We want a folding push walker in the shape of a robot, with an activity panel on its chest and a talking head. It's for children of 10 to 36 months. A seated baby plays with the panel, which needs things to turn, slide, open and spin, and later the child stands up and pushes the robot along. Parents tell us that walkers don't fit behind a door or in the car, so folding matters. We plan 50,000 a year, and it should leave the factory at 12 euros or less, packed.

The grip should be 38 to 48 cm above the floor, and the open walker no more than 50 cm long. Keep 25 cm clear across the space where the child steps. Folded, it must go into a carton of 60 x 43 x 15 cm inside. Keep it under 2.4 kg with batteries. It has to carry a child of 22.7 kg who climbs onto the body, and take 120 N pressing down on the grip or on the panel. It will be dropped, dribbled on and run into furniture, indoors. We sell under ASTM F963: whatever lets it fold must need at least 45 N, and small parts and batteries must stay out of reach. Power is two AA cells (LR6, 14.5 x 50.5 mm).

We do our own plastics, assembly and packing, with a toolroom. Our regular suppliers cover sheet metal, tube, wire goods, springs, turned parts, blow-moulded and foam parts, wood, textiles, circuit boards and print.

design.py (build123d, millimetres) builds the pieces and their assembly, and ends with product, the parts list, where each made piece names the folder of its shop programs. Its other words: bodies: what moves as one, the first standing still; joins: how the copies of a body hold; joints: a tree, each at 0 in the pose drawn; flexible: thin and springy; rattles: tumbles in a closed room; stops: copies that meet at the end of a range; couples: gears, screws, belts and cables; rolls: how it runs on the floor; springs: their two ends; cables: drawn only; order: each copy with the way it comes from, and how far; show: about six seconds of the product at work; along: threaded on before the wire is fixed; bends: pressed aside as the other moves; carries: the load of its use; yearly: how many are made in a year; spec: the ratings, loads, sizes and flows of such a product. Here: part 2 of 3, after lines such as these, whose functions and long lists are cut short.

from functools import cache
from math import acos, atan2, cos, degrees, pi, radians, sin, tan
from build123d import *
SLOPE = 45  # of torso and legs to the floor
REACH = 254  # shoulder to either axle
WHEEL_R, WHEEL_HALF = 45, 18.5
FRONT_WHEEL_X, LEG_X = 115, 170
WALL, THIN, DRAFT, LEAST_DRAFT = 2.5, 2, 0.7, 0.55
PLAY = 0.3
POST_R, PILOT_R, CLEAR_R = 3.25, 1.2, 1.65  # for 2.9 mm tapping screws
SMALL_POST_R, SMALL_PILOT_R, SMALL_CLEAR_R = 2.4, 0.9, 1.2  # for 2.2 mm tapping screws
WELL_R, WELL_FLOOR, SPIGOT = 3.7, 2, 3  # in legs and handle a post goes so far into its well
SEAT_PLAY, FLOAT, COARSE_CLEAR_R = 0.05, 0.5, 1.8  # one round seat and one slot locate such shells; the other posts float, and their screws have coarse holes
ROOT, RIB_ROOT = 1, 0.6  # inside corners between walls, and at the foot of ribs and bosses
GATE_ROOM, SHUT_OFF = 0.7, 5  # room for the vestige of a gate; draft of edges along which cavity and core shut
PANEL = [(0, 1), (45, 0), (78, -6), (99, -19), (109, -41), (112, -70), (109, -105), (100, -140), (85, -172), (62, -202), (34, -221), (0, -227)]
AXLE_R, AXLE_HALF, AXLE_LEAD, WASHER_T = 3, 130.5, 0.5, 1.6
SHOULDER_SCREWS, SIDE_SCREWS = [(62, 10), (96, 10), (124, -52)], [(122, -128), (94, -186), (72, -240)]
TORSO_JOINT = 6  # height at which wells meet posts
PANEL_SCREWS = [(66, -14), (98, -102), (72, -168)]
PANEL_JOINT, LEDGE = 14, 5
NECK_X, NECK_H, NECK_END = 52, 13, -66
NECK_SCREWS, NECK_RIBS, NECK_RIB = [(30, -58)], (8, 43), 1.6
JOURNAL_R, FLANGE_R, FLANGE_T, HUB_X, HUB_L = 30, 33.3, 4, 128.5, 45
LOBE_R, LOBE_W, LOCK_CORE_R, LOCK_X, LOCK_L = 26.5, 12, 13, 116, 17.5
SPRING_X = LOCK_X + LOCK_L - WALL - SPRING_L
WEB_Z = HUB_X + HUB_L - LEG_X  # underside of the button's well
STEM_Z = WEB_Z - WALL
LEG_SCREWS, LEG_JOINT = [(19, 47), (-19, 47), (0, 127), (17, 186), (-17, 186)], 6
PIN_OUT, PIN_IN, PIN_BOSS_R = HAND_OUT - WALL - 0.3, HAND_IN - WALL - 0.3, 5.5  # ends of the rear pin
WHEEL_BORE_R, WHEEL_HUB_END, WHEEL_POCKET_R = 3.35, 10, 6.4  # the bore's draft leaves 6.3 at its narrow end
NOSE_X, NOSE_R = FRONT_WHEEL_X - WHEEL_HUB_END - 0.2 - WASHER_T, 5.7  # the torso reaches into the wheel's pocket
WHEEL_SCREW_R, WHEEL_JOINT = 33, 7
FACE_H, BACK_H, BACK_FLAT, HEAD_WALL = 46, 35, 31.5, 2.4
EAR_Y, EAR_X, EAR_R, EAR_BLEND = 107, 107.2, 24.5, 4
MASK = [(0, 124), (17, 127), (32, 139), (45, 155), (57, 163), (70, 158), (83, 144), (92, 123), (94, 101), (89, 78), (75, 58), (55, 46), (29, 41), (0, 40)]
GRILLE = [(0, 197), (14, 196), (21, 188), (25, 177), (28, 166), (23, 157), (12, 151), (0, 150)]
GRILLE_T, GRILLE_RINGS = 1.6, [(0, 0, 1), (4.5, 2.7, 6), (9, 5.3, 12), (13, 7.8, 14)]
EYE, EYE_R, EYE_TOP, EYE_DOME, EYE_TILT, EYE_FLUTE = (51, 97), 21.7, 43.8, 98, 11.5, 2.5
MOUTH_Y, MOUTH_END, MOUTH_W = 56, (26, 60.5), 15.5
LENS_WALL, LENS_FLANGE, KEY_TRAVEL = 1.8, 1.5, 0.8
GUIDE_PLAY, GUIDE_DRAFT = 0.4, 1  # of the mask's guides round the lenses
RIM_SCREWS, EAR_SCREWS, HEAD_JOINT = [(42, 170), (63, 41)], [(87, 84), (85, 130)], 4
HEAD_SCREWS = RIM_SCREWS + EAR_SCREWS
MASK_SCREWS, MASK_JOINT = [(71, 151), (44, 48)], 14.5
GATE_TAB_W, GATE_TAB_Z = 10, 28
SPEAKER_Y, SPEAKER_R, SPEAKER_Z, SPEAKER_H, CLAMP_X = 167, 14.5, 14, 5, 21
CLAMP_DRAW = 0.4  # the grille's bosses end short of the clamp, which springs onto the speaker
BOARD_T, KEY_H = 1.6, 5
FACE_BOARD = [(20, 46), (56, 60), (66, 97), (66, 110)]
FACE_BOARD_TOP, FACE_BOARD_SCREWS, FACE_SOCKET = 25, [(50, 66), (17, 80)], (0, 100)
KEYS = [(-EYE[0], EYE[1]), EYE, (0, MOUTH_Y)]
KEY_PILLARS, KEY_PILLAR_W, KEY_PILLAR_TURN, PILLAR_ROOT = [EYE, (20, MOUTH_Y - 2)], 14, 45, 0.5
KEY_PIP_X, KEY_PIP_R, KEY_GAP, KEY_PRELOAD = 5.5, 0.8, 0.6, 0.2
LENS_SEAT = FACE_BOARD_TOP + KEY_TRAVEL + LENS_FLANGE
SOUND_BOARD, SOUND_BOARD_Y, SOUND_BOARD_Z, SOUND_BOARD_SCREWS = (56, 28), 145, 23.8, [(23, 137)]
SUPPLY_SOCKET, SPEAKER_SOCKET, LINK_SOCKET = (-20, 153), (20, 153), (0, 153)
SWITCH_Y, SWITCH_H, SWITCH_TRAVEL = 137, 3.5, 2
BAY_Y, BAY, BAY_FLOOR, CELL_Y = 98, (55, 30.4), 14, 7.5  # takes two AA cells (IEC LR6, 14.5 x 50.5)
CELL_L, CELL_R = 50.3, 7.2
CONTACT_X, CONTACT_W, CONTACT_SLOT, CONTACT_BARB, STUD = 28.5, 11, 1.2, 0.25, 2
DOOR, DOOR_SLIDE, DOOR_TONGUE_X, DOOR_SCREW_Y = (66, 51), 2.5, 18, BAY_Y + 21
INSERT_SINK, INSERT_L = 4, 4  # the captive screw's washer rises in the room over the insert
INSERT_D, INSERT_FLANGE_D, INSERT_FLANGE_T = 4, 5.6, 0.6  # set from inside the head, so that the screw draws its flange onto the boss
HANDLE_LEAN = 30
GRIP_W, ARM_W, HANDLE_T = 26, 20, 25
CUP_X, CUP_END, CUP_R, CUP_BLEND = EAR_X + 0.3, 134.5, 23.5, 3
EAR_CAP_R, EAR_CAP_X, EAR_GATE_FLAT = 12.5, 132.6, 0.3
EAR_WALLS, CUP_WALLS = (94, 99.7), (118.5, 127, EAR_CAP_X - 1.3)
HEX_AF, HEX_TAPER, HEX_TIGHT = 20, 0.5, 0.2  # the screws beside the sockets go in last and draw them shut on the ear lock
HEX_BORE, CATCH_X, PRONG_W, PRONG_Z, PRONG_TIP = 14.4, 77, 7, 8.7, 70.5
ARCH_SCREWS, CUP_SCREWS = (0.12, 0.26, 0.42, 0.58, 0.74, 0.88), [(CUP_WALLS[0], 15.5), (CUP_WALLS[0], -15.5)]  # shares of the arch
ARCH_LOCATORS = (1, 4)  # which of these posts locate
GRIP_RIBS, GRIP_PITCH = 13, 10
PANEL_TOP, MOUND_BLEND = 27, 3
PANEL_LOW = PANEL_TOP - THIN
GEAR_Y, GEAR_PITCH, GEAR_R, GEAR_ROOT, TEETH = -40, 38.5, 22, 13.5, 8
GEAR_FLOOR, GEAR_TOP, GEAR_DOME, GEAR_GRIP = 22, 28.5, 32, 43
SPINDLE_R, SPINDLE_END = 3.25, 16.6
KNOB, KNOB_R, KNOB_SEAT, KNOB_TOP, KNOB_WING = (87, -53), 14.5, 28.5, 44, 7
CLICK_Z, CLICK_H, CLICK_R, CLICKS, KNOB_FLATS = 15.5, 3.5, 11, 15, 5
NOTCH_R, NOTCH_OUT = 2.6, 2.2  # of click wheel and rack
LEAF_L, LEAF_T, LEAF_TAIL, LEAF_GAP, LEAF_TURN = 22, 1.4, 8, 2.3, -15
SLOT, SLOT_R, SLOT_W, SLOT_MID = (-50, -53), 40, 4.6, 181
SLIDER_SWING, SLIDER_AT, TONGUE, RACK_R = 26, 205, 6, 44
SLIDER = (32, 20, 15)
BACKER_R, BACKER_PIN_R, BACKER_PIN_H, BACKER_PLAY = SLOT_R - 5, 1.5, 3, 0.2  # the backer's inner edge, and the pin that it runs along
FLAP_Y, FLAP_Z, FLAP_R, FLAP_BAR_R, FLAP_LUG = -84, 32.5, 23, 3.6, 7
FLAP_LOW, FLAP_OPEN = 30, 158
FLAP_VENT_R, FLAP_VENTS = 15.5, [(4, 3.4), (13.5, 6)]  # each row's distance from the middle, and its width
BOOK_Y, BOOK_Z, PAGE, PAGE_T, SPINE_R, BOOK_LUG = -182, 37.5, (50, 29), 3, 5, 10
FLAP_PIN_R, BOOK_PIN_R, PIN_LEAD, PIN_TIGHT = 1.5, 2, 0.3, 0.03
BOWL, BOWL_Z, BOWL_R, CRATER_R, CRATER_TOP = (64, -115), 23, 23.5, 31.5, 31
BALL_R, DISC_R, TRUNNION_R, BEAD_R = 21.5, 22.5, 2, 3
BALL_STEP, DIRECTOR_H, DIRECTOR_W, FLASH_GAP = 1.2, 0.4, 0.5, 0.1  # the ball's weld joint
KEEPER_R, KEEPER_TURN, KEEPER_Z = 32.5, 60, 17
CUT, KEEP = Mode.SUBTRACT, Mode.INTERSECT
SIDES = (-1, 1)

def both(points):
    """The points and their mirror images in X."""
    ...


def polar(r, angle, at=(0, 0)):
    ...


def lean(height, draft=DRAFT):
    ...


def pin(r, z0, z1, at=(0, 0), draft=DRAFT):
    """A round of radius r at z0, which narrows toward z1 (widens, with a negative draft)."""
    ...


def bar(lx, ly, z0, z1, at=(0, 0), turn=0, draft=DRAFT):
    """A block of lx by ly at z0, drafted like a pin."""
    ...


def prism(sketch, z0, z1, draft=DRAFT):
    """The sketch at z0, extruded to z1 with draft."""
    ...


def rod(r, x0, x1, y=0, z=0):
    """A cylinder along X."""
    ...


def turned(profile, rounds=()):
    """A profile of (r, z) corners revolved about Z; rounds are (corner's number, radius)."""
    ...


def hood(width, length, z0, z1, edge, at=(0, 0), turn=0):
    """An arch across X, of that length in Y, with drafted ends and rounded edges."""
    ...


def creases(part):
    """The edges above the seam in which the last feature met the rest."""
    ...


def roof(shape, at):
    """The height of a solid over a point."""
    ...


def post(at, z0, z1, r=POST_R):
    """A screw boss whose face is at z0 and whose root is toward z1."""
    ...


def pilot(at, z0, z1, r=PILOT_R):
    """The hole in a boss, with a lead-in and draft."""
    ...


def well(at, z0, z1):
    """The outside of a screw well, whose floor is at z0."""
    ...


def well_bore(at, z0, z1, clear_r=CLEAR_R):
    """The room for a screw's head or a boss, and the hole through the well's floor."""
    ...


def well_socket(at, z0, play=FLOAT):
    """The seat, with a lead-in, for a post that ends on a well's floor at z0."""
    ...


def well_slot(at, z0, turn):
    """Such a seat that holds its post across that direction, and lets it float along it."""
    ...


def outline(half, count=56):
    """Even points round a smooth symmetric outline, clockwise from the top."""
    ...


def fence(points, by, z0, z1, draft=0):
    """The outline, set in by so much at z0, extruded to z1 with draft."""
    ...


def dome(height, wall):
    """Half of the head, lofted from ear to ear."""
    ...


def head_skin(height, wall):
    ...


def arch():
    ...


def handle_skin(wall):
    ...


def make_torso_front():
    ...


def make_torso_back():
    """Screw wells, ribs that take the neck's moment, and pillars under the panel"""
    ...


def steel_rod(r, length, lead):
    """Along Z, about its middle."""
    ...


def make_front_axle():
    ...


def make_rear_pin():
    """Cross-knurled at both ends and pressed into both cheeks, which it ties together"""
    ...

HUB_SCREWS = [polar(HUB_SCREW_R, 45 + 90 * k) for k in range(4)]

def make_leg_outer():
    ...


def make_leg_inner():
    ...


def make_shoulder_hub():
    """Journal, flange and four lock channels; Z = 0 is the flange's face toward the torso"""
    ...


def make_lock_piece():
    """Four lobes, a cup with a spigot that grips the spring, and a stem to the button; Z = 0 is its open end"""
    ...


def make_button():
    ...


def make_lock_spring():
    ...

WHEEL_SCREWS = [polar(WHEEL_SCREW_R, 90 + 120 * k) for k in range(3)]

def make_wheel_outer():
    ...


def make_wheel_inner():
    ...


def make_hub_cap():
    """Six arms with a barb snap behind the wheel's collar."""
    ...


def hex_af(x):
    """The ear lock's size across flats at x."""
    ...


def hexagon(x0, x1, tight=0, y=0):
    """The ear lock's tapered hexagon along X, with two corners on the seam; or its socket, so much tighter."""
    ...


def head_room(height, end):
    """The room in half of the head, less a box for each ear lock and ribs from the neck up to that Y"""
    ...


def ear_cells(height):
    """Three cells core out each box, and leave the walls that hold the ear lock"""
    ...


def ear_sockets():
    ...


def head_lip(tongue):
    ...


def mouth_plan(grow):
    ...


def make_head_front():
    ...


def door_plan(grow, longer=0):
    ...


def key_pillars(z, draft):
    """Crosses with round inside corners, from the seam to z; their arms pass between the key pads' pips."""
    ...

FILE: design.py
def make_head_back():
    """With the battery bay, the switch's slot, the sound board's bosses, and pillars that back the face board behind eyes and mouth"""
    seat, bay, inner = BACK_FLAT - THIN, (0, BAY_Y), BACK_FLAT - HEAD_WALL
    door_low, insert = BAY_Y + 0.5 - DOOR[1] / 2, seat - INSERT_SINK - INSERT_L
    with BuildPart() as bay_walls:
        add(bar(2 * CONTACT_X + 5.6, BAY[1] + 3.6, BAY_FLOOR - THIN, 33, bay, draft=-DRAFT))
        fillet(bay_walls.edges().filter_by_position(Axis.Z, 0, 32), ROOT)
        add(prism(door_plan(THIN, DOOR_SLIDE), 34, seat - THIN))
        fillet(creases(bay_walls), ROOT)
    with BuildPart() as bay_room:
        add(bar(*BAY, BAY_FLOOR, 33, bay, draft=-DRAFT))
        fillet(bay_room.edges().filter_by_position(Axis.Z, 0, 32), ROOT)
    with BuildPart() as room:
        add(head_room(BACK_H, BAY_Y - BAY[1] / 2 - 1))
        add([well(at, -HEAD_JOINT, 40) for at in both(HEAD_SCREWS)], mode=CUT)
        fillet(creases(room), RIB_ROOT)
        add(key_pillars(40, -LEAST_DRAFT), mode=CUT)
        fillet(creases(room), PILLAR_ROOT)
        add(bay_walls.part, mode=CUT)
        add([post((0, DOOR_SCREW_Y), insert, 33, 4.2), *(post(at, SOUND_BOARD_Z, 33, SMALL_POST_R) for at in both(SOUND_BOARD_SCREWS))], mode=CUT)
        add([bar(1.5, 5, SOUND_BOARD_Z, 33, at, draft=-DRAFT) for at in both([(10, SOUND_BOARD_Y + 11)])], mode=CUT)  # rests for the board
    with BuildPart() as slots:  # the contacts slide in from the door's side
        for x, y, width in ((-1, 0, CONTACT_W + 2 * CELL_Y), (1, CELL_Y, CONTACT_W), (1, -CELL_Y, CONTACT_W)):
            add(bar(CONTACT_SLOT, width, BAY_FLOOR, 33, (x * (CONTACT_X + CONTACT_SLOT / 2), BAY_Y + y), draft=-LEAST_DRAFT))
            add(bar(3, width - 3, BAY_FLOOR, 33, (x * (CONTACT_X - 1), BAY_Y + y), draft=-DRAFT))
        add([bar(CONTACT_SLOT, 3.4, BAY_FLOOR - 3, BAY_FLOOR + 1, (CONTACT_X + CONTACT_SLOT / 2, BAY_Y + s * CELL_Y), draft=0) for s in SIDES])
    with BuildPart() as p:
        add(head_skin(BACK_H, 0))
        add([well(at, -HEAD_JOINT, 0) for at in both(HEAD_SCREWS)] + key_pillars(0.1 + BOARD_T - FACE_BOARD_TOP, LEAST_DRAFT))
        add([room.part, *ear_cells(BACK_H)], mode=CUT)
        add([prism(door_plan(PLAY, DOOR_SLIDE), 33, seat), bay_room.part], mode=CUT)
        add(slots.part, mode=CUT)
        for x in (-DOOR_TONGUE_X, DOOR_TONGUE_X):  # windows for the door's tongues
            add([bar(10.8, 5.8, 26, seat + 1, (x, door_low + 2.7), draft=0), bar(11.6, 4, 26, inner, (x, door_low - 2.2), draft=0)], mode=CUT)
        add([pin(r, z, seat + 1, (0, DOOR_SCREW_Y), 0) for r, z in ((2.7, seat - INSERT_SINK), (INSERT_D / 2, insert - 1))], mode=CUT)
        add(bar(6 + SWITCH_TRAVEL, 6.8, 28.5, 33, (0, SWITCH_Y), draft=0), mode=CUT)
        add([well_bore(at, -HEAD_JOINT, 40) for at in both(HEAD_SCREWS)] + [pin(CLEAR_R, 5, NECK_H + 1, at, 0) for at in both(NECK_SCREWS)], mode=CUT)
        add([pilot(at, SOUND_BOARD_Z, SOUND_BOARD_Z + 5.6, SMALL_PILOT_R) for at in both(SOUND_BOARD_SCREWS)], mode=CUT)
        add(ear_sockets(), mode=CUT)
        add(head_lip(True))
    return p.part


def make_mask():
    inside = dome(FACE_H, THIN)
    with BuildPart() as room:
        add(inside)
        add([pin(EYE_R + 1.9, LENS_SEAT, 55, at, -GUIDE_DRAFT) for at in both([EYE])] + [prism(mouth_plan(2.1), LENS_SEAT, 55, -GUIDE_DRAFT)], mode=CUT)  # guides
        fillet(creases(room), ROOT)
        add([post(at, MASK_JOINT, 55, 3) for at in both(MASK_SCREWS)] + [post(at, FACE_BOARD_TOP, 55) for at in both(FACE_BOARD_SCREWS)], mode=CUT)
        fillet(creases(room), RIB_ROOT)
        add(bar(GATE_TAB_W, 2 * THIN - 0.4, GATE_TAB_Z, 55, MASK[-1], draft=-SHUT_OFF), mode=CUT)  # a tab under the chin takes the gate, clear of the head
    with BuildPart() as p:
        add(dome(FACE_H, 0))
        add(fence(outline(MASK, 72), 0, 5, 55), mode=KEEP)
        add(room.part, mode=CUT)
        add([pin(EYE_R + GUIDE_PLAY, LENS_SEAT - 1, 55, at, GUIDE_DRAFT) for at in both([EYE])] + [prism(mouth_plan(GUIDE_PLAY), LENS_SEAT - 1, 55, GUIDE_DRAFT)], mode=CUT)
        add([bar(6, 2.6, LENS_SEAT - 1, LENS_SEAT + 3.5, at) for at in both([(EYE[0] - EYE_R, EYE[1])])], mode=CUT)  # keyways
        add([pilot(at, MASK_JOINT, roof(inside, at) - 0.5) for at in both(MASK_SCREWS)] + [pilot(at, FACE_BOARD_TOP, roof(inside, at)) for at in both(FACE_BOARD_SCREWS)], mode=CUT)
        add(bar(3 * GATE_TAB_W, 4.1, GATE_TAB_Z - 1, 40, (0, MASK[-1][1] - 2), draft=-DRAFT), mode=CUT)  # the tab's draft
    return p.part


def make_grille():
    inside, posts, foot = dome(FACE_H, -0.05), both([(CLAMP_X, SPEAKER_Y)]), SPEAKER_Z - SPEAKER_H + CLAMP_DRAW
    holes = [(a * cos(2 * pi * k / n), SPEAKER_Y + b * sin(2 * pi * k / n)) for a, b, n in GRILLE_RINGS for k in range(n)]
    with BuildPart() as room:
        add(inside)
        add([post(at, foot, 55) for at in posts], mode=CUT)
    with BuildPart() as p:
        add(dome(FACE_H, -GRILLE_T))
        add(fence(outline(GRILLE, 40), 0, 1, 55, DRAFT), mode=KEEP)
        add(room.part, mode=CUT)
        add([pin(0.65, 15, 55, at, 0) for at in holes] + [pilot(at, foot, roof(inside, at) - 0.3) for at in posts], mode=CUT)
    return p.part


def make_speaker_clamp():
    """A ribbed bar across the speaker's magnet"""
    with BuildSketch() as s:
        SlotCenterToCenter(2 * CLAMP_X, 9)
    with BuildPart() as p:
        add(prism(s.sketch, 0, THIN))
        add(bar(2 * CLAMP_X - 10, 1.5, THIN, THIN + 2.5))
        add([pin(CLEAR_R, -1, 3, at, 0) for at in both([(CLAMP_X, 0)])], mode=CUT)
    return p.part


def make_eye():
    """A domed key cap; +X is the side toward the ear."""
    low = LENS_SEAT - LENS_FLANGE
    centre = Pos(-EYE_DOME * sin(radians(EYE_TILT)), 0, EYE_TOP - EYE_DOME * cos(radians(EYE_TILT))) * Rot(90, 0, 0) * Rot(0, 0, -90)
    with BuildPart() as room:
        add(pin(EYE_R - LENS_WALL, low - 1, 55))
        add(centre * Solid.make_sphere(EYE_DOME - LENS_WALL), mode=KEEP)
        fillet(room.faces().filter_by(GeomType.SPHERE).edges(), ROOT)
        add(pin(1.9, FACE_BOARD_TOP + KEY_H - KEY_PRELOAD, 55, draft=-DRAFT), mode=CUT)
        fillet(creases(room), RIB_ROOT)
        flutes = [bar(0.9, 50, 30, 55, (EYE_FLUTE * k, 0), draft=-1) for k in range(-7, 8)]  # they spread the light
        add([f - centre * Solid.make_sphere(EYE_DOME - LENS_WALL - 0.4) for f in flutes], mode=CUT)
    with BuildPart() as p:
        add(pin(EYE_R, LENS_SEAT, 55, draft=LEAST_DRAFT))
        add(centre * Solid.make_sphere(EYE_DOME), mode=KEEP)
        fillet(p.faces().filter_by(GeomType.SPHERE).edges(), 1.2)
        add([pin(EYE_R + 1.8, low, LENS_SEAT), bar(2.4, 2, LENS_SEAT, LENS_SEAT + 3, (-EYE_R - 0.4, 0))])
        add(room.part, mode=CUT)
    return p.part


def make_mouth():
    low = LENS_SEAT - LENS_FLANGE
    with BuildPart() as room:
        add(prism(mouth_plan(-LENS_WALL), low - 1, 55))
        add(dome(FACE_H, 0.2), mode=KEEP)
        fillet(creases(room), ROOT)
        add(pin(1.9, FACE_BOARD_TOP + KEY_H - KEY_PRELOAD, 55, (0, MOUTH_Y), -DRAFT), mode=CUT)
        fillet(creases(room), RIB_ROOT)
    with BuildPart() as p:
        add(prism(mouth_plan(0), LENS_SEAT, 55, LEAST_DRAFT))
        add(dome(FACE_H, -GRILLE_T), mode=KEEP)
        fillet([e for e in p.edges() if e.bounding_box().min.Z > LENS_SEAT + 0.5], 1.3)
        add(prism(mouth_plan(1.8), low, LENS_SEAT))
        add(room.part, mode=CUT)
    return p.part


def make_battery_door():
    """Z = 0 is its inner face"""
    edge, drop = BAY_Y + 0.5 - DOOR[1] / 2, THIN - HEAD_WALL - 0.1
    with BuildPart() as p:
        add(prism(door_plan(0), 0, THIN))
        for x in (-DOOR_TONGUE_X, DOOR_TONGUE_X):
            add([bar(10, 4.6, drop, drop - 1.6, (x, edge + 0.3)), bar(10, 2.6, drop, 0, (x, edge + 1.3), draft=0)])
        add([bar(36, 1.2, 0, -0.9, (0, BAY_Y + s * CELL_Y)) for s in SIDES])  # ribs over the cells
        add(pin(CLEAR_R, -1, 3, (0, DOOR_SCREW_Y), 0), mode=CUT)
    return p.part


def make_switch_cap():
    """Z = 0 lies on the switch's body"""
    with BuildPart() as p:
        add([bar(13, 9, 0, 1.4), bar(5, 6, 1.4, 5.2)])
        add(bar(1.7, 1.7, -0.1, 3.3), mode=CUT)
    return p.part


def make_face_board():
    with BuildPart() as p:
        with BuildSketch() as s:
            Polygon(*FACE_BOARD, *[(-x, y) for x, y in FACE_BOARD[::-1]], align=None)
            with Locations(both(FACE_BOARD_SCREWS)):
                Circle(1.6, mode=CUT)
            with Locations([(x + side * KEY_PIP_X, y) for x, y in KEYS for side in SIDES]):
                Circle(KEY_PIP_R, mode=CUT)
        extrude(amount=BOARD_T)
    return p.part


def make_sound_board():
    with BuildPart() as p:
        with BuildSketch():
            with Locations((0, SOUND_BOARD_Y)):
                Rectangle(*SOUND_BOARD)
            with Locations(both(SOUND_BOARD_SCREWS)):
                Circle(SMALL_CLEAR_R, mode=CUT)
        extrude(amount=BOARD_T)
    return p.part


# ---------------------------------------------------------------- Handle


HANDLE_SCREWS = [tuple(arch().position_at(u))[:2] for u in ARCH_SCREWS] + both(CUP_SCREWS)


def handle_sockets():
    """Half a hexagon on its corner in each cup, with draft on the upright flats and a flared mouth toward the head, and the seat of the lock's cap."""
    with BuildPart() as p:
        for x, flare, draft in ((CUP_X - 0.1, 0.4, 1.5 * SHUT_OFF), (CUP_X + 0.8, 0, DRAFT), (EAR_CAP_X + 1, 0, DRAFT)):
            flat = (hex_af(x) - HEX_TIGHT) / 2 + flare
            rise = flat * tan(radians(HANDLE_LEAN))
            foot = flat + lean(rise + 1, draft)
            with BuildSketch(Plane.YZ.offset(x)):
                Polygon((-foot, -1), (foot, -1), (flat, rise), (0, 2 * rise), (-flat, rise), align=None)
        loft(ruled=True)
        add(rod(EAR_CAP_R + 0.25, EAR_CAP_X - 0.1, CUP_END + 1))
    return [p.part, p.part.mirror(Plane.YZ)]


def handle_shell(bosses):
    """Half of the arch with its ribs, those bosses, the ear sockets and the grip."""
    path = arch()
    with BuildPart() as finger:  # one hollow between the grip's ribs
        with BuildSketch(Plane.XZ.rotated((-35, 0, 0))):
            with Locations((0, 26)):
                Circle(8)
        revolve(axis=Axis.X, revolution_arc=70)
    hollow = lambda u: Plane(path.position_at(u), x_dir=path.tangent_at(u), z_dir=(0, 0, 1)) * Pos(0, 0, HANDLE_T / 2 - 18.7) * finger.part
    with BuildPart() as room:
        add(handle_skin(WALL))
        add([bar(1.5, 32, 0, 20, at, degrees(atan2(way.Y, way.X)), -DRAFT) for at, way in zip(HANDLE_SCREWS, map(path.tangent_at, ARCH_SCREWS))], mode=CUT)
        add([bar(2.2, 44, 0, 30, at, draft=-LEAST_DRAFT) for at in both([(x, 0) for x in CUP_WALLS])], mode=CUT)
        add(bosses, mode=CUT)
    with BuildPart() as p:
        add(handle_skin(0))
        add(room.part, mode=CUT)
        add(handle_sockets(), mode=CUT)
        add([hollow(0.5 + (k - GRIP_RIBS // 2) * GRIP_PITCH / path.length) for k in range(GRIP_RIBS)], mode=CUT)
    return p.part


def make_handle_half():
    """The front half. Its posts go into the back's wells; a screw on either side of each ear socket holds that shut"""
    with BuildPart() as p:
        add(handle_shell([post(at, 0, 30, POST_R + PLAY) for at in HANDLE_SCREWS]))
        add([post(at, -SPIGOT, 0) for at in HANDLE_SCREWS])
        add([pilot(at, -SPIGOT, roof(handle_skin(WALL), at)) for at in HANDLE_SCREWS], mode=CUT)
    return p.part


def make_handle_back():
    """With the screws' wells. A round seat at one end of the grip and a slot at the other locate the halves"""
    seat, slot = (HANDLE_SCREWS[k] for k in ARCH_LOCATORS)
    with BuildPart() as p:
        add(handle_shell([well(at, 0, 30) for at in HANDLE_SCREWS]))
        add([well_bore(at, SPIGOT, 30, COARSE_CLEAR_R) for at in HANDLE_SCREWS], mode=CUT)
        add([well_socket(seat, SPIGOT, SEAT_PLAY), well_slot(slot, SPIGOT, 0)], mode=CUT)
        add([well_socket(at, SPIGOT) for at in HANDLE_SCREWS if at not in (seat, slot)], mode=CUT)
    return p.part


def ear_lock_bore(out):
    """A drafted hexagon from inside the cap to past the prongs, and so much further."""
    x0, x1 = EAR_CAP_X + 0.5, PRONG_TIP - 1 - out
    across = lambda x: HEX_BORE + 2 * (EAR_WALLS[0] - x) * tan(radians(LEAST_DRAFT))
    with BuildPart() as p:
        for x in (x0, x1):
            with BuildSketch(Plane.YZ.offset(x)) as s:
                RegularPolygon(across(x) / 2, 6, major_radius=False)
                fillet(s.vertices(), ROOT)
        loft(ruled=True)
        fillet(p.faces().sort_by(Axis.X)[-1].edges(), RIB_ROOT)
    return p.part


def make_ear_lock(bore=True):
    """Grey cap on a tapered hexagon tube, which keys the handle to the head without play, along X as in the right ear."""
    root, barb = EAR_WALLS[0] - 2.5, HEX_AF / 2 - 0.15
    with BuildPart() as cap:
        with BuildSketch():
            with BuildLine():
                Polyline((EAR_CAP_X + 3, 0), (EAR_CAP_X, 0), (EAR_CAP_X + 0.15, EAR_CAP_R), (EAR_CAP_X + 1.8, EAR_CAP_R))
                TangentArc((EAR_CAP_X + 3, 0), (EAR_CAP_X + 1.8, EAR_CAP_R), tangent=(0, 1))
            make_face()
        revolve(axis=Axis.X)
        add([bar(8, 2, 0, s * 6, (EAR_CAP_X, EAR_CAP_R - EAR_GATE_FLAT + 1), draft=-DRAFT) for s in SIDES], mode=CUT)  # a flat for the gate
    with BuildPart() as tail:  # the bore leaves two barbed prongs of it
        with BuildSketch(Plane.XZ):
            Polygon((root + 1, 0), (root + 1, PRONG_Z), (CATCH_X - 0.3, PRONG_Z), (CATCH_X - 0.3, barb), (CATCH_X - 1.2, barb), (PRONG_TIP, PRONG_Z - 0.4), (PRONG_TIP, 0), align=None)
            mirror(about=Plane.XZ)
        extrude(amount=PRONG_W / 2, both=True)
    with BuildPart() as p:
        add(hexagon(root, EAR_CAP_X + 1))
        add([bar(4, 30, 0, s * 12, (root - 2, 0), draft=-DRAFT) for s in SIDES], mode=CUT)
        add([cap.part, tail.part])
        fillet([e for e in p.edges(Select.NEW).filter_by(Axis.Y) if e.center().X < root + 1], ROOT)  # the prongs' roots
        if bore:
            add(ear_lock_bore(0), mode=CUT)
    return p.part


# ---------------------------------------------------------------- Panel and toys

GEARS = [(k * GEAR_PITCH, GEAR_Y) for k in (-1, 0, 1)]
BOWLS = both([BOWL])
KEEPER_SCREWS = [polar(s * KEEPER_R, KEEPER_TURN, at) for at in BOWLS for s in SIDES]
# Each click spring: where its leaf passes the teeth, and the way its nose points.
LEAVES = [(polar(RACK_R + LEAF_GAP, SLOT_MID, SLOT), SLOT_MID - 180), (polar(-CLICK_R - LEAF_GAP, LEAF_TURN, KNOB), LEAF_TURN)]
LEAF_EYES = [polar(LEAF_L, way - 90, at) for at, way in LEAVES]
LEAF_PEGS = [polar(LEAF_L + LEAF_TAIL, way - 90, at) for at, way in LEAVES]
FLAP_PIN_HALF, BOOK_PIN_HALF = FLAP_R + FLAP_LUG, PAGE[1] + BOOK_LUG - 2
BOOK_PIN_Y = -2  # it ends flush in the lower lug and blind in the upper


def gear_well(grow):
    with BuildSketch() as s:
        for at, r in zip(GEARS, (1.2, 4.5, 1.2)):
            with Locations(at):
                Circle(GEAR_R + r + grow)
        fillet([v for v in s.vertices() if 5 < abs(v.X) < GEAR_PITCH], 9 - grow)
    return s.sketch


def oval(grow, z):
    return Wire.make_ellipse(PAGE[0] + grow, PAGE[1] + grow, Plane((0, BOOK_Y, z)))


def arc_slot(r, width, start, end, at=(0, 0)):
    with BuildSketch() as s:
        SlotArc(Edge.make_three_point_arc(*(polar(r, a, at) for a in (start, (start + end) / 2, end))), width)
    return s.sketch

def make_panel(pin_holes=True):
    top, low, page = PANEL_TOP, PANEL_LOW, BOOK_Z - PAGE_T - 0.1
    flap_lugs, book_lugs = both([(FLAP_R + 0.5 + FLAP_LUG / 2, FLAP_Y)]), [(0, BOOK_Y + s * (PAGE[1] + 0.6 + BOOK_LUG / 2)) for s in SIDES]
    seat, leaf_top = (0, FLAP_Y - FLAP_R - 0.5), CLICK_Z + CLICK_H
    with BuildPart() as rim:
        add(prism(gear_well(4.3), top, top + 2.6, 12))
        fillet(rim.faces().sort_by(Axis.Z)[-1].edges(), 1.5)
    with BuildPart() as flap_seat:
        add(pin(FLAP_R + 3.5, top, FLAP_LOW, seat, 30))
        add(bar(80, 20, top - 1, 35, (0, FLAP_Y + 5), draft=-10), mode=CUT)
    with BuildPart() as mound_core:
        add(Solid.make_loft([oval(6.5, low - 0.5), oval(1, page - THIN)], ruled=True))
        fillet(mound_core.faces().sort_by(Axis.Z)[-1].edges(), ROOT)
        add(bar(11, 80, page - 4, 40, (0, BOOK_Y), draft=-30), mode=CUT)
    with BuildPart() as p:
        add(fence(outline(PANEL), 0, low, top))
        add([Pos(*at) * turned([(0, top), (CRATER_R, top), (BOWL_R + 3, CRATER_TOP), (0, CRATER_TOP)], [(2, 3)]) for at in BOWLS])
        add([pin(KNOB_R + 4, top, KNOB_SEAT, KNOB, 40), Solid.make_loft([oval(8, top), oval(2, page)], ruled=True)])
        fillet([e for wire in p.faces().filter_by(Plane.XY).sort_by(SortBy.AREA)[-2].inner_wires() for e in wire.edges()], MOUND_BLEND)
        add([rim.part, prism(gear_well(THIN), low, GEAR_FLOOR - THIN, 2), flap_seat.part])
        add([hood(11, FLAP_LUG, top - 1, FLAP_Z + 5, 1.2, at, 90) for at in flap_lugs])
        add([hood(5.5, 20, top - 1, top + 2.3, 0.5, (x, y + 12)) for x, y in flap_lugs])
        add([hood(16, BOOK_LUG, top - 1, BOOK_Z + 7.5, 1.5, at) for at in book_lugs])
        # recesses of the show side
        add(prism(gear_well(0.3), top + 4, GEAR_FLOOR, 2), mode=CUT)
        add(Pos(0, BOOK_Y, BOOK_Z) * Rot(0, 0, 90) * rod(SPINE_R + 0.4, -PAGE[1] - 0.4, PAGE[1] + 0.4), mode=CUT)
        add(prism(arc_slot(SLOT_R, SLOT_W, SLOT_MID - SLIDER_SWING - TONGUE, SLOT_MID + SLIDER_SWING + TONGUE, SLOT), low - 1, top + 1, 0), mode=CUT)
        fillet(p.edges(Select.LAST).filter_by_position(Axis.Z, top - 0.01, top + 0.01), 0.8)
        # cored from behind to an even wall
        add(mound_core.part, mode=CUT)
        add(pin(FLAP_R + 1.5, low - 0.5, FLAP_LOW - THIN, seat, 30) - bar(80, 20, low - 1, 35, (0, FLAP_Y + 3), draft=-10), mode=CUT)
        add([hood(7, FLAP_LUG - 3.8, low - 1, FLAP_Z + 3, 0.4, at, 90) for at in flap_lugs], mode=CUT)
        add([hood(12, BOOK_LUG - 4, low - 1, BOOK_Z + 5.5, 0.5, at) for at in book_lugs], mode=CUT)
        for at in BOWLS:
            add(pin(BOWL_R + 1.8, BOWL_Z, low + 1, at, -DRAFT))
            add(Pos(*at) * turned([(BOWL_R + 1.9, low - 0.5), (CRATER_R - 2.5, low - 0.5), (CRATER_R - 2.6, low + 1), (BOWL_R + 3.2, CRATER_TOP - 2.5), (BOWL_R + 2, CRATER_TOP - 2.5)]), mode=CUT)
            add([pin(BOWL_R, BOWL_Z - 1, 35, at, -1), rod(TRUNNION_R + 0.2, at[0] - BOWL_R - 4, at[0] + BOWL_R + 4, at[1], BOWL_Z)], mode=CUT)
        # bearings and bosses
        add([post(at, SPINDLE_END + 0.4, GEAR_FLOOR - 1, SPINDLE_R + 2) for at in GEARS] + [post(KNOB, leaf_top + 0.4, low + 1, SPINDLE_R + 2)])
        add([pin(SPINDLE_R + 0.2, 15, 30, at, -LEAST_DRAFT) for at in (*GEARS, KNOB)], mode=CUT)
        add(pin(SPINDLE_R + 0.2, KNOB_SEAT - RIB_ROOT - 0.1, KNOB_SEAT + 0.1, KNOB, -45), mode=CUT)  # a lead-in, which clears the spindle's root
        add([post(at, PANEL_JOINT, low + 1) for at in both(PANEL_SCREWS)] + [post(at, KEEPER_Z, low + 1.5, 3) for at in KEEPER_SCREWS])
        add([post(at, leaf_top, low + 1, SMALL_POST_R) for at in LEAF_EYES] + [post(at, leaf_top, low + 1, 1.9) for at in LEAF_PEGS])
        add([pin(1.2, leaf_top, CLICK_Z + 0.5, at) for at in LEAF_PEGS])
        add(post(polar(BACKER_R - BACKER_PLAY - BACKER_PIN_R, SLOT_MID, SLOT), low - BACKER_PIN_H, low + 1, BACKER_PIN_R))  # backs the slider's rack against its click spring
        add([pilot(at, PANEL_JOINT, low + 0.3) for at in both(PANEL_SCREWS)] + [pilot(at, KEEPER_Z, low + 0.5) for at in KEEPER_SCREWS], mode=CUT)
        add([pilot(at, leaf_top, low + 0.7, SMALL_PILOT_R) for at in LEAF_EYES], mode=CUT)
        add(bar(60, 4, low - 1, top + 1, (0, PANEL[-1][1] + GATE_ROOM - PLAY - 2), draft=-DRAFT), mode=CUT)  # a flat for the gate
        if pin_holes:
            add(panel_pin_holes(0), mode=CUT)
    return p.part


def panel_pin_holes(out):
    """Tight holes for the flap's pin and the book's, drawn on outward by so much."""
    flap = rod(FLAP_PIN_R - PIN_TIGHT / 2, FLAP_R, FLAP_PIN_HALF + 2 + out, FLAP_Y, FLAP_Z)
    return [flap, flap.mirror(Plane.YZ), Pos(0, BOOK_Y, BOOK_Z) * Rot(0, 0, 90) * rod(BOOK_PIN_R - PIN_TIGHT / 2, -BOOK_PIN_HALF - 4 - out, BOOK_PIN_HALF + BOOK_PIN_Y + 0.5)]


def make_flap_pin():
    return steel_rod(FLAP_PIN_R, 2 * FLAP_PIN_HALF, PIN_LEAD)


def make_book_pin():
    return steel_rod(BOOK_PIN_R, 2 * BOOK_PIN_HALF, PIN_LEAD)


def gear_plan(wall):
    """Eight straight peg teeth with rounded corners."""
    w, tip = 3.2 - wall, GEAR_R - wall
    with BuildSketch() as tooth:
        Rectangle(tip, 2 * w, align=(Align.MIN, Align.CENTER))
        fillet(tooth.vertices().group_by(Axis.X)[-1], w / 3)
    with BuildSketch() as s:
        Circle(GEAR_ROOT - wall)
        add([Rot(0, 0, 360 * k / TEETH) * tooth.sketch for k in range(TEETH)])
    return s.sketch


def gear_blank():
    low, wall = GEAR_FLOOR + PLAY, 1.6
    crown = lambda w: turned([(0, low), (GEAR_ROOT - 0.6 - w, low), (GEAR_ROOT - 0.9 - w, GEAR_DOME - 1 - w), (0, GEAR_DOME - w)], [(2, 2.6 - w)])
    with BuildPart() as p:
        add(prism(gear_plan(0), low, GEAR_TOP, 1))
        add(crown(0))
        add([prism(gear_plan(wall), low, GEAR_TOP - wall, 1), crown(wall)], mode=CUT)
        add(pin(SPINDLE_R - 0.05, SPINDLE_END, GEAR_DOME - 1, draft=-LEAST_DRAFT))
    return p.part


def make_side_gear():
    dimple = (6.5, 0)
    with BuildPart() as p:
        add(gear_blank())
        add(pin(4.3, GEAR_DOME - 1.6, GEAR_DOME + 0.6, dimple, 15))
        add(Pos(*dimple, GEAR_DOME + 3.4) * Rot(90, 0, 0) * Rot(0, 0, 90) * Solid.make_sphere(4.2), mode=CUT)  # for a fingertip
        add(pilot((0, 0), SPINDLE_END, GEAR_DOME - 1.8), mode=CUT)
    return p.part


def make_middle_gear():
    with BuildSketch() as grip:  # three wings with hollow sides
        with BuildLine():
            for a in (0, 120, 240):
                ThreePointArc(polar(9.6, a - 11), polar(11, a), polar(9.6, a + 11))
                ThreePointArc(polar(9.6, a + 11), polar(4.1, a + 60), polar(9.6, a + 109))
        make_face()
    with BuildPart() as p:
        add(gear_blank())
        add(prism(grip.sketch, GEAR_DOME - 1.5, GEAR_GRIP, 1))
        add(pilot((0, 0), SPINDLE_END, GEAR_GRIP - 2), mode=CUT)
    return p.part


def make_knob():
    low, shoulder, wing = KNOB_SEAT + 0.2, CLICK_Z + CLICK_H, (KNOB_R - 1.2 - KNOB_WING, KNOB_TOP - KNOB_WING)
    with BuildPart() as fin:
        with BuildSketch(Plane.XZ.offset(-3)) as s:  # two round wings
            with Locations(both([wing])):
                Circle(KNOB_WING)
            fillet(s.vertices().sort_by_distance((0, KNOB_TOP))[0], 3)
            x, z = polar(KNOB_WING, 3, wing)
            Polygon((x, z), (-x, z), (-x - lean(z - low, 3), low), (x + lean(z - low, 3), low), align=None)
        extrude(amount=6)
        add(bar(40, 4.2, low + 1.5, 50, draft=1.5), mode=KEEP)
        fillet([e for e in fin.edges() if e.center().Z > low + 3], 1.2)
    with BuildPart() as p:
        add(turned([(0, low), (KNOB_R, low), (KNOB_R - 0.1, low + 2.4), (0, low + 2.4)], [(2, 1.5)]))
        add([fin.part, pin(SPINDLE_R - 0.05, CLICK_Z + 0.1, low + 1, draft=-LEAST_DRAFT)])
        fillet(creases(p), RIB_ROOT)
        add([bar(9, 4, CLICK_Z - 1, shoulder, (0, s * (KNOB_FLATS / 2 + 2)), draft=0) for s in SIDES], mode=CUT)  # flats
        add(pilot((0, 0), CLICK_Z + 0.1, low + 1), mode=CUT)
    return p.part


def make_click_wheel():
    """Fifteen notches for the knob's click spring"""
    with BuildSketch() as hole:
        Circle(SPINDLE_R + 0.1)
        Rectangle(9, KNOB_FLATS + 0.15, mode=KEEP)
    with BuildPart() as p:
        add(pin(CLICK_R, 0, CLICK_H))
        add([pin(NOTCH_R, -1, 5, polar(CLICK_R + NOTCH_OUT, 360 * k / CLICKS), -DRAFT) for k in range(CLICKS)], mode=CUT)
        add(prism(hole.sketch, -1, 5, 0), mode=CUT)
    return p.part


def make_click_spring():
    """The leaf runs along Y to a nose that points to +X"""
    with BuildSketch() as s:
        with Locations((0, -LEAF_L / 2 - LEAF_TAIL / 2 + 0.7)):
            Rectangle(LEAF_T, LEAF_L + LEAF_TAIL + 1.4)
        with Locations((1, 0)):
            SlotCenterToCenter(2, 2.6)
        with Locations((0, -LEAF_L), (0, -LEAF_L - LEAF_TAIL)):
            Circle(2.7)
    with BuildPart() as p:
        add(prism(s.sketch, 0, CLICK_H, LEAST_DRAFT))
        add([pin(1.25, -1, 5, (0, y), 0) for y in (-LEAF_L, -LEAF_L - LEAF_TAIL)], mode=CUT)
    return p.part


SLIDER_SCREWS = [polar(SLOT_R, s * TONGUE) for s in SIDES]


def make_slider():
    """Drawn about the centre of the slot's arc."""
    length, width, height = SLIDER
    low, at = PANEL_TOP + PLAY, (SLOT_R, 0)
    with BuildPart() as room:
        add(hood(length - 4, width - 4, low, low + height - 2, 2.5, at))
        add([post(xy, low, 50, SMALL_POST_R) for xy in SLIDER_SCREWS], mode=CUT)
    with BuildPart() as p:
        add(hood(length, width, low, low + height, 4.5, at))
        add(room.part, mode=CUT)
        add([pilot(xy, low, low + height - 2.5, SMALL_PILOT_R) for xy in SLIDER_SCREWS], mode=CUT)
    return p.part


def sector(r0, r1, half):
    with BuildSketch() as s:
        Circle(r1)
        Circle(r0, mode=CUT)
        Polygon((0, 0), polar(2 * r1, -half), polar(2 * r1, half), align=None, mode=KEEP)
    return s.sketch


def make_slider_backer():
    """A tongue through the slot, and a curved rack for the click spring"""
    top, half = PANEL_LOW - PLAY, SLIDER_SWING + 2.5
    with BuildPart() as p:
        add(prism(sector(BACKER_R, RACK_R - 1.2, half), top, top - THIN))
        add(prism(sector(RACK_R - 1.9, RACK_R + 0.1, half), top, CLICK_Z))
        add([pin(NOTCH_R, top + 1, CLICK_Z - 1, polar(RACK_R + NOTCH_OUT, a), -DRAFT) for a in range(-24, 25, 6)], mode=CUT)
        add(prism(arc_slot(SLOT_R, SLOT_W - 0.4, -TONGUE, TONGUE), top, PANEL_TOP + PLAY, 0))
        add([pin(SMALL_CLEAR_R, top - 3, 30, at, 0) for at in SLIDER_SCREWS], mode=CUT)
    return p.part


def flap_plan(wall):
    with BuildSketch() as s:
        with Locations((0, -FLAP_R - 0.5)):
            Circle(FLAP_R - wall)
        with Locations((0, -8 - 1.5 * wall)):
            Rectangle(35 - 2 * wall, 15 - wall)
        fillet([v for v in s.vertices() if -12 < v.Y < -7 and abs(v.X) > 10], 5 + wall)
    return s.sketch


def flap_bore(out):
    return [rod(FLAP_PIN_R + 0.15, 0, FLAP_R + 1 + out), rod(FLAP_PIN_R + 0.15, -FLAP_R - 1 - out, 0)]


def make_flap(bore=True):
    """Drawn about its pin."""
    low, middle = FLAP_LOW - FLAP_Z, (0, -FLAP_R - 0.5)
    with BuildPart() as vents:  # four rows on either side of a rib, within a circle
        add([bar(20, w, 3, -1, (s * 12.5, middle[1] + side * y), draft=3) for y, w in FLAP_VENTS for side in SIDES for s in SIDES])
        add(pin(FLAP_VENT_R, 3, -1, middle, 3), mode=KEEP)
    with BuildPart() as plate:
        add(prism(flap_plan(0), 0, 2.2, 2))
        fillet([e for e in plate.faces().sort_by(Axis.Z)[-1].edges() if e.center().Y < -2], 1.8)
    with BuildPart() as p:
        add([plate.part, prism(flap_plan(0), 0, low, 2)])
        add(prism(flap_plan(THIN), low - 0.1, 0, 2), mode=CUT)
        add(rod(FLAP_BAR_R, -FLAP_R, FLAP_R))
        add(vents.part, mode=CUT)
        if bore:
            add(flap_bore(0), mode=CUT)
    return p.part


def page_bore(out):
    return Rot(0, 0, 90) * rod(BOOK_PIN_R + 0.15, -out, PAGE[1] + 1)


def make_page(bore=True):
    """A leaf toward -X with the upper half of the spine; its twin is turned half round."""
    a, b = PAGE
    leaf = Solid.make_loft([Wire.make_ellipse(a - g, b - g, Plane((0, 0, z))) for g, z in ((0, 0), (0.15, -PAGE_T))], ruled=True)
    label = lambda z0, z1: Solid.extrude(Face(Wire.make_ellipse(a - 2, b - 2, Plane((0, 0, z0)))), Vector(0, 0, z1 - z0)) & bar(100, 80, -9, 9, (-58, 0), draft=0)
    with BuildPart() as p:
        add(leaf)
        add([bar(100, 80, -5, 1, (50, 0), draft=0), bar(2 * SPINE_R + 0.8, 80, -5, 1, (0, 0.15 - 40), draft=1)], mode=CUT)
        add([label(-0.4, 1), label(-PAGE_T - 1, 0.4 - PAGE_T)], mode=CUT)  # recesses for the labels
        add(Rot(0, 0, 90) * rod(SPINE_R, 0.15, b))
        add([bar(2.2, 3, BOOK_PIN_R + 1.2, 6, (s * 1.8, 3.5 + 5.5 * k), draft=-2) for k in range(5) for s in SIDES], mode=CUT)
        if bore:
            add(page_bore(0), mode=CUT)
    return p.part


def ball_half(tongue):
    """Its trunnion points to +Z."""
    r, mid = BALL_R, BALL_R - THIN / 2
    with BuildPart() as p:
        add(Solid.make_sphere(r, angle1=0))
        add([pin(3.2, r - 1, BOWL_R - 0.6), pin(TRUNNION_R, r, BOWL_R + 3)])
        add([Solid.make_sphere(r - THIN), pin(1.5, r - 3, r + 0.3)], mode=CUT)
        if tongue:  # a step that locates, with an energy director that the weld melts into the gap beside it
            inner, outer, end = r - THIN, mid - 0.05, -BALL_STEP
            ridge = (inner + outer) / 2
            add(turned([(inner, 0), (inner + 0.02, end), (ridge - DIRECTOR_W / 2, end), (ridge, end - DIRECTOR_H), (ridge + DIRECTOR_W / 2, end), (outer - 0.15, end), (outer - 0.01, end + 0.3), (outer, 0)]))
        else:
            add(pin(mid + 0.02, -1, BALL_STEP + FLASH_GAP), mode=CUT)
    return p.part


def make_ball_half():
    return ball_half(False)


def make_ball_lid():
    return ball_half(True)


def make_disc():
    r = DISC_R
    with BuildPart() as p:
        add(turned([(0, 1.1), (0, -1.1), (r - 3.8, -1.1), (r - 3.4, -3), (r - 0.15, -3), (r, 0), (r - 0.15, 3), (r - 3.4, 3), (r - 3.8, 1.1)], [(4, 1.5), (6, 1.5)]))
        add([rod(TRUNNION_R, r - 2, BOWL_R + 3), rod(TRUNNION_R, -BOWL_R - 3, 2 - r)])
    return p.part


def make_keeper_cup():
    """The bowl behind ball or disc; Z = 0 is the trunnions' axis"""
    r, ear = BOWL_R, KEEPER_Z - BOWL_Z
    with BuildSketch() as ears:
        SlotCenterToCenter(2 * KEEPER_R, 9, rotation=KEEPER_TURN)
    with BuildPart() as p:
        add([pin(r + 1.9, ear - THIN, 0), prism(ears.sketch, ear - THIN, ear)])
        add(Solid.make_sphere(r + 1.8) & pin(30, -30, ear - THIN, draft=0))
        add([Solid.make_sphere(r), rod(TRUNNION_R + 0.2, -r - 4, r + 4)], mode=CUT)
        add([pin(CLEAR_R, -12, 0, polar(s * KEEPER_R, KEEPER_TURN), 0) for s in SIDES], mode=CUT)
    return p.part


# ---------------------------------------------------------------- Bought parts


def make_tapping_screw(d, length, head_d, head_h):
    """Pan head, with its cross recess."""
    r, point = d / 2, 0.8 * d
    with BuildPart() as p:
        add(turned([(0, -length), (0.1 * d, -length), (r, point - length), (r, 0), (head_d / 2, 0), (head_d / 2, 0.55 * head_h), (0.62 * d, head_h), (0, head_h)]))
        add([bar(d, 0.25 * d, head_h, 0.4 * head_h, turn=a, draft=0) for a in (0, 90)], mode=CUT)
    return p.part


def make_door_screw():
    with BuildPart() as p:
        add(turned([(0, -10), (1.15, -10), (1.5, -9.65), (1.5, 0), (2.8, 0), (2.8, 1.1), (1.6, 2.4), (0, 2.4)]))
        add([bar(3, 0.75, 2.4, 1, turn=a, draft=0) for a in (0, 90)], mode=CUT)
    return p.part


def make_ring(bore, outside, z0, z1):
    with BuildPart() as p:
        with BuildSketch(Plane.XY.offset(z0)):
            Circle(outside / 2)
            Circle(bore / 2, mode=CUT)
        extrude(amount=z1 - z0)
    return p.part


def make_insert():
    """Heat-set, M3, with a flange at the end away from the door; its knurl is drawn at the size of its hole"""
    with BuildPart() as p:
        add(make_ring(3, INSERT_D, -INSERT_L, 0))
        add(make_ring(3, INSERT_FLANGE_D, -INSERT_L - INSERT_FLANGE_T, -INSERT_L))
    return p.part


def make_push_nut():
    """Its dished claws bite into the axle."""
    r = AXLE_R - 0.02
    return turned([(r, 1), (4.5, 0), (6, 0), (6, 0.4), (4.6, 0.4), (r, 1.5)])


def make_bead():
    with BuildPart() as p:
        Sphere(BEAD_R)
    return p.part


def make_cell():
    return turned([(0, 0), (6.75, 0), (7.15, 0.5), (7.15, 48.6), (6.75, 49.1), (2.55, 49.1), (2.55, CELL_L), (0, CELL_L)])


def make_contact(poles, tag):
    """A plate on X = 0 with a stud ("+") or a coil spring ("-", drawn as a cone) toward -X for each cell; Z = 0 is the bay's floor."""
    places = [0] if len(poles) == 1 else [-CELL_Y, CELL_Y]
    width, reach = CONTACT_W + places[-1] - places[0], 2 * CONTACT_X - CELL_L - STUD + 0.3
    stud = [(2.6, 0), (1.8, STUD), (0, STUD), (0, STUD - 0.4), (1.5, STUD - 0.4), (2.2, 0)]
    coil = [(3.7, 0), (2.3, reach), (1.8, reach), (3.2, 0)]  # 9 mm free, so that it presses the shortest cell (49.2) by 3 mm
    with BuildPart() as p:
        add(bar(0.4, width - 0.2, 0, 13, (0.2, 0), draft=0))
        add([bar(CONTACT_SLOT + CONTACT_BARB, 1, 2, 11, ((CONTACT_SLOT + CONTACT_BARB) / 2, s * (width / 2 - 0.6)), draft=0) for s in SIDES])  # lanced barbs
        if tag:
            add(bar(0.4, 2.6, -6, 0, (0.2, 0), draft=0))
        for pole, y in zip(poles, places):
            add(Pos(0, y, CELL_R) * Rot(0, -90, 0) * turned(stud if pole == "+" else coil))
    return p.part


def make_speaker():
    """Cone toward +Z from its magnet; two solder tags."""
    r, h = SPEAKER_R, SPEAKER_H
    with BuildPart() as p:
        add(turned([(0, 0), (7, 0), (7, 1.8), (r, 2.6), (r, h), (r - 1.6, h), (5, h - 1.5), (0, h - 0.8)]))
        add([bar(2.5, 3, 1.4, 2.5, (s * 3, -10.5), draft=0) for s in SIDES])
    return p.part


def make_key_pad():
    """A silicone dome with a carbon pill and two locating pips."""
    with BuildPart() as p:
        add(turned([(3.6, 0), (4.6, 0), (4.6, 1), (2.6, 3), (2.6, KEY_H), (0, KEY_H), (0, KEY_GAP), (2, KEY_GAP), (2, 2.8), (3.6, 1)]))
        add([bar(2.8, 3, 0, 1, (s * (KEY_PIP_X - 0.2), 0), draft=0) for s in SIDES])
        add([pin(KEY_PIP_R + 0.1, -BOARD_T - 0.5, 0, (s * KEY_PIP_X, 0), 0) for s in SIDES])
    return p.part


def make_switch_body():
    with BuildPart() as p:
        add(bar(8.6, 4, 0, SWITCH_H, draft=0))
        add(bar(3 + SWITCH_TRAVEL, 2.6, 1, 2.6, draft=0) + bar(1.6 + SWITCH_TRAVEL, 1.6, 2, SWITCH_H, draft=0), mode=CUT)
    return p.part


def make_switch_lever():
    with BuildPart() as p:
        add([bar(3, 2.5, 1.05, 2.55, draft=0), bar(1.5, 1.5, 2, SWITCH_H + 3, draft=0)])
    return p.part


def make_socket(ways):
    """JST PH, upright, with its key slot."""
    with BuildPart() as p:
        add(bar(2 * ways + 1.9, 4.5, 0, 6, draft=0))
        add([bar(2 * ways + 0.6, 3.3, 1.5, 6, draft=0), bar(2 * ways - 1.8, 2, 2.5, 6, (0, -2), draft=0)], mode=CUT)
    return p.part


def make_plug(ways):
    with BuildPart() as p:
        add([bar(2 * ways + 0.62, 3.32, 1.5, 8, draft=0), bar(2 * ways + 1.8, 4.5, 6.1, 8, draft=0), bar(2 * ways - 2, 1, 3, 8, (0, -1.7), draft=0)])
    return p.part


# ---------------------------------------------------------------- Places

SHOULDER_Z = WHEEL_R + REACH * sin(radians(SLOPE))
BODY, OVER = Location((0, 0, SHOULDER_Z), (SLOPE, 0, 0)), Rot(0, 180, 0)
BACK = BODY * OVER
HANDLE = BODY * Pos(0, EAR_Y) * Rot(HANDLE_LEAN, 0, 0)


def across(s, x, y=0, x_dir=(0, 1, 0)):
    """A place on side s, whose Z points outward."""
    return BODY * Plane((s * x, y, 0), x_dir=x_dir, z_dir=(s, 0, 0)).location


LEGS = [across(s, LEG_X, 0, (0, -s, 0)) for s in SIDES]
HUBS = [leg * Pos(0, 0, HUB_X - LEG_X) for leg in LEGS]
WHEELS = [across(s, FRONT_WHEEL_X, -REACH) for s in SIDES] + [leg * Pos(0, REACH) for leg in LEGS]
EYES = [BODY * Pos(s * EYE[0], EYE[1]) * Rot(0, 0, 90 - 90 * s) for s in SIDES]
GEAR_PLACES = [BODY * Pos(*at) * Rot(0, 0, turn) for at, turn in zip(GEARS, (112.5, 45, 157.5))]
KNOB_PLACE, SLIDER_PLACE = BODY * Pos(*KNOB) * Rot(0, 0, LEAF_TURN + 180), BODY * Pos(*SLOT) * Rot(0, 0, SLIDER_AT)
FLAP_PLACE, BOOK_PLACE = BODY * Pos(0, FLAP_Y, FLAP_Z), BODY * Pos(0, BOOK_Y, BOOK_Z)
BALL_PLACE, DISC_PLACE = (BODY * Pos(*at, BOWL_Z) for at in BOWLS)
BEAD_DROP = BALL_R - THIN - BEAD_R - 0.02
BEADS = [Pos(BALL_PLACE.position) * Rot(0, 0, 72 * k) * Rot(23 * (k < 5), 0, 0) * Pos(0, 0, -BEAD_DROP) for k in range(6)]
FACE_BOARD_PLACE, SOUND_BOARD_PLACE = BODY * Pos(0, 0, FACE_BOARD_TOP - BOARD_T), BODY * Pos(0, 0, -SOUND_BOARD_Z)
SWITCH_PLACE, SWITCH_ON = BACK * Pos(0, SWITCH_Y, SOUND_BOARD_Z), Pos(SWITCH_TRAVEL / 2, 0)
SUPPLY_PLUG, SPEAKER_PLUG = (SOUND_BOARD_PLACE * Pos(*at, BOARD_T) for at in (SUPPLY_SOCKET, SPEAKER_SOCKET))
LINK_SOCKETS = [SOUND_BOARD_PLACE * Pos(*LINK_SOCKET, BOARD_T), FACE_BOARD_PLACE * Pos(*FACE_SOCKET) * OVER]
CONTACTS = [BACK * Pos(CONTACT_X, BAY_Y + s * CELL_Y, BAY_FLOOR) for s in SIDES]
CELLS = [BACK * Pos(s * (CELL_L + STUD - CONTACT_X), BAY_Y + s * CELL_Y, BAY_FLOOR + CELL_R) * Rot(0, -90 * s, 0) for s in SIDES]
INSERT_PLACE = BACK * Pos(0, DOOR_SCREW_Y, BACK_FLAT - THIN - INSERT_SINK)
SPEAKER_PLACE = BODY * Pos(0, SPEAKER_Y, SPEAKER_Z - SPEAKER_H)


def from_behind(points, z, frame=BODY):
    """Screws whose heads bear at z, driven toward +Z."""
    return [frame * Pos(*at, z) * OVER for at in points]


def from_above(points, z, frame):
    return [frame * Pos(*at, z) for at in points]


if __name__ == "__main__":
    screw, long_screw, small_screw = make_tapping_screw(2.9, 9.5, 5.5, 2.4), make_tapping_screw(2.9, 13, 5.5, 2.4), make_tapping_screw(2.2, 9.5, 4.2, 1.8)
    board_screw, flange_screw = make_tapping_screw(2.2, 6.5, 4.2, 1.8), make_tapping_screw(2.9, 8, 9, 2)
    leg_outer, leg_inner, hub, lock, button, spring = make_leg_outer(), make_leg_inner(), make_shoulder_hub(), make_lock_piece(), make_button(), make_lock_spring()
    wheel_outer, wheel_inner, cap, rear_pin, washer, push_nut = make_wheel_outer(), make_wheel_inner(), make_hub_cap(), make_rear_pin(), make_ring(6.4, 12, 0, WASHER_T), make_push_nut()
    ear_lock, eye, key_pad, cell = make_ear_lock(), make_eye(), make_key_pad(), make_cell()
    side_gear, page, click_spring, keeper, bead = make_side_gear(), make_page(), make_click_spring(), make_keeper_cup(), make_bead()
    link_socket, link_plug = make_socket(6), make_plug(6)
    assembly = Compound(children=[
        BODY * make_torso_front(),  # Torso front-1
        BACK * make_torso_back(),  # Torso back-1
        *[at * screw for at in from_above(both(SIDE_SCREWS), WELL_FLOOR - TORSO_JOINT, BACK)],  # Torso screw
        *[at * long_screw for at in from_above(both(SHOULDER_SCREWS), WELL_FLOOR - TORSO_JOINT, BACK)],  # Shoulder screw
        *[at * long_screw for at in from_above(both(NECK_SCREWS), NECK_H + WELL_FLOOR, BACK)],  # Neck screw
        across(1, 0, -REACH) * make_front_axle(),  # Front axle-1
        *[at * Pos(0, 0, z) * washer for z in (NOSE_X - FRONT_WHEEL_X, WHEEL_HUB_END + 0.4) for at in WHEELS[:2]],  # Washer
        *[at * Pos(0, 0, WHEEL_HUB_END + 0.4 + WASHER_T) * push_nut for at in WHEELS[:2]],  # Push nut
        *[at * cap for at in WHEELS[:2]],  # Hub cap
        *[at * wheel_outer for at in WHEELS],  # Wheel outer
        *[at * OVER * wheel_inner for at in WHEELS],  # Wheel inner
        *[at * screw for wheel in WHEELS for at in from_above(WHEEL_SCREWS, WHEEL_JOINT + WELL_FLOOR, wheel * OVER)],  # Wheel screw
        *[at * leg_outer for at in LEGS],  # Leg outer
        *[at * OVER * leg_inner for at in LEGS],  # Leg inner
        *[at * screw for leg in LEGS for at in from_above(LEG_SCREWS, LEG_JOINT + WELL_FLOOR, leg * OVER)],  # Leg screw
        *[at * Pos(0, 0, (PIN_OUT - PIN_IN) / 2) * rear_pin for at in WHEELS[2:]],  # Rear pin
        *[at * hub for at in HUBS],  # Shoulder hub
        *[at * screw for leg in LEGS for at in from_above(HUB_SCREWS, WEB_Z + WALL, leg)],  # Hub screw
        *[across(s, LOCK_X) * lock for s in SIDES],  # Lock piece
        *[at * button for at in LEGS],  # Button
        *[at * screw for leg in LEGS for at in from_behind([(0, 0)], STEM_Z - WELL_FLOOR, leg)],  # Button screw
        *[across(s, SPRING_X) * spring for s in SIDES],  # Lock spring
        BODY * make_head_front(),  # Head front-1
        BACK * make_head_back(),  # Head back-1
        *[at * screw for at in from_above(both(HEAD_SCREWS), WELL_FLOOR - HEAD_JOINT, BACK)],  # Head screw
        BODY * make_mask(),  # Mask-1
        *[at * screw for at in from_behind(both(MASK_SCREWS), MASK_JOINT - WELL_FLOOR)],  # Mask screw
        *[at * eye for at in EYES],  # Eye
        BODY * make_mouth(),  # Mouth-1
        FACE_BOARD_PLACE * make_face_board(),  # Face board-1
        *[at * screw for at in from_behind(both(FACE_BOARD_SCREWS), 0, FACE_BOARD_PLACE)],  # Face board screw
        *[at * key_pad for at in from_above(KEYS, FACE_BOARD_TOP, BODY)],  # Key pad
        BODY * make_grille(),  # Grille-1
        SPEAKER_PLACE * make_speaker(),  # Speaker-1
        SPEAKER_PLACE * OVER * make_speaker_clamp(),  # Speaker clamp-1
        *[at * screw for at in from_behind(both([(CLAMP_X, 0)]), -THIN, SPEAKER_PLACE)],  # Speaker screw
        SOUND_BOARD_PLACE * make_sound_board(),  # Sound board-1
        *[at * board_screw for at in from_above(both(SOUND_BOARD_SCREWS), BOARD_T, SOUND_BOARD_PLACE)],  # Sound board screw
        SWITCH_PLACE * make_switch_body(),  # Switch body-1
        SWITCH_PLACE * SWITCH_ON * make_switch_lever(),  # Switch lever-1
        SWITCH_PLACE * SWITCH_ON * Pos(0, 0, SWITCH_H + 0.1) * make_switch_cap(),  # Switch cap-1
        SUPPLY_PLUG * make_socket(2),  # Socket-1
        SUPPLY_PLUG * make_plug(2),  # Plug-1
        SPEAKER_PLUG * make_socket(3),  # Speaker socket-1
        SPEAKER_PLUG * make_plug(3),  # Speaker plug-1
        *[at * link_socket for at in LINK_SOCKETS],  # Link socket
        *[at * link_plug for at in LINK_SOCKETS],  # Link plug
        CONTACTS[0] * make_contact("+", True),  # Plus contact-1
        CONTACTS[1] * make_contact("-", True),  # Minus contact-1
        BACK * Pos(-CONTACT_X, BAY_Y, BAY_FLOOR) * Rot(0, 0, 180) * make_contact("+-", False),  # Bridge contact-1
        *[at * cell for at in CELLS],  # Cell
        BACK * Pos(0, 0, BACK_FLAT - THIN) * make_battery_door(),  # Battery door-1
        INSERT_PLACE * make_insert(),  # Insert-1
        INSERT_PLACE * make_ring(2.95, 5, 0, 0.5),  # Retaining washer-1
        BACK * Pos(0, DOOR_SCREW_Y, BACK_FLAT) * make_door_screw(),  # Door screw-1
        HANDLE * make_handle_half(),  # Handle half-1
        HANDLE * OVER * make_handle_back(),  # Handle back-1
        *[at * long_screw for at in from_above(HANDLE_SCREWS, SPIGOT + WELL_FLOOR, HANDLE * OVER)],  # Handle screw
        *[at * Pos(0, EAR_Y) * ear_lock for at in (BACK, BODY)],  # Ear lock
        BODY * make_panel(),  # Panel-1
        *[at * screw for at in from_behind(both(PANEL_SCREWS), PANEL_JOINT - WELL_FLOOR)],  # Panel screw
        GEAR_PLACES[0] * side_gear,  # Green gear-1
        GEAR_PLACES[1] * make_middle_gear(),  # Orange gear-1

        GEAR_PLACES[2] * side_gear,  # Blue gear-1
        *[at * flange_screw for at in from_behind(GEARS, SPINDLE_END) + from_behind([KNOB], CLICK_Z)],  # Spindle screw
        KNOB_PLACE * make_knob(),  # Knob-1
        KNOB_PLACE * Pos(0, 0, CLICK_Z) * make_click_wheel(),  # Click wheel-1
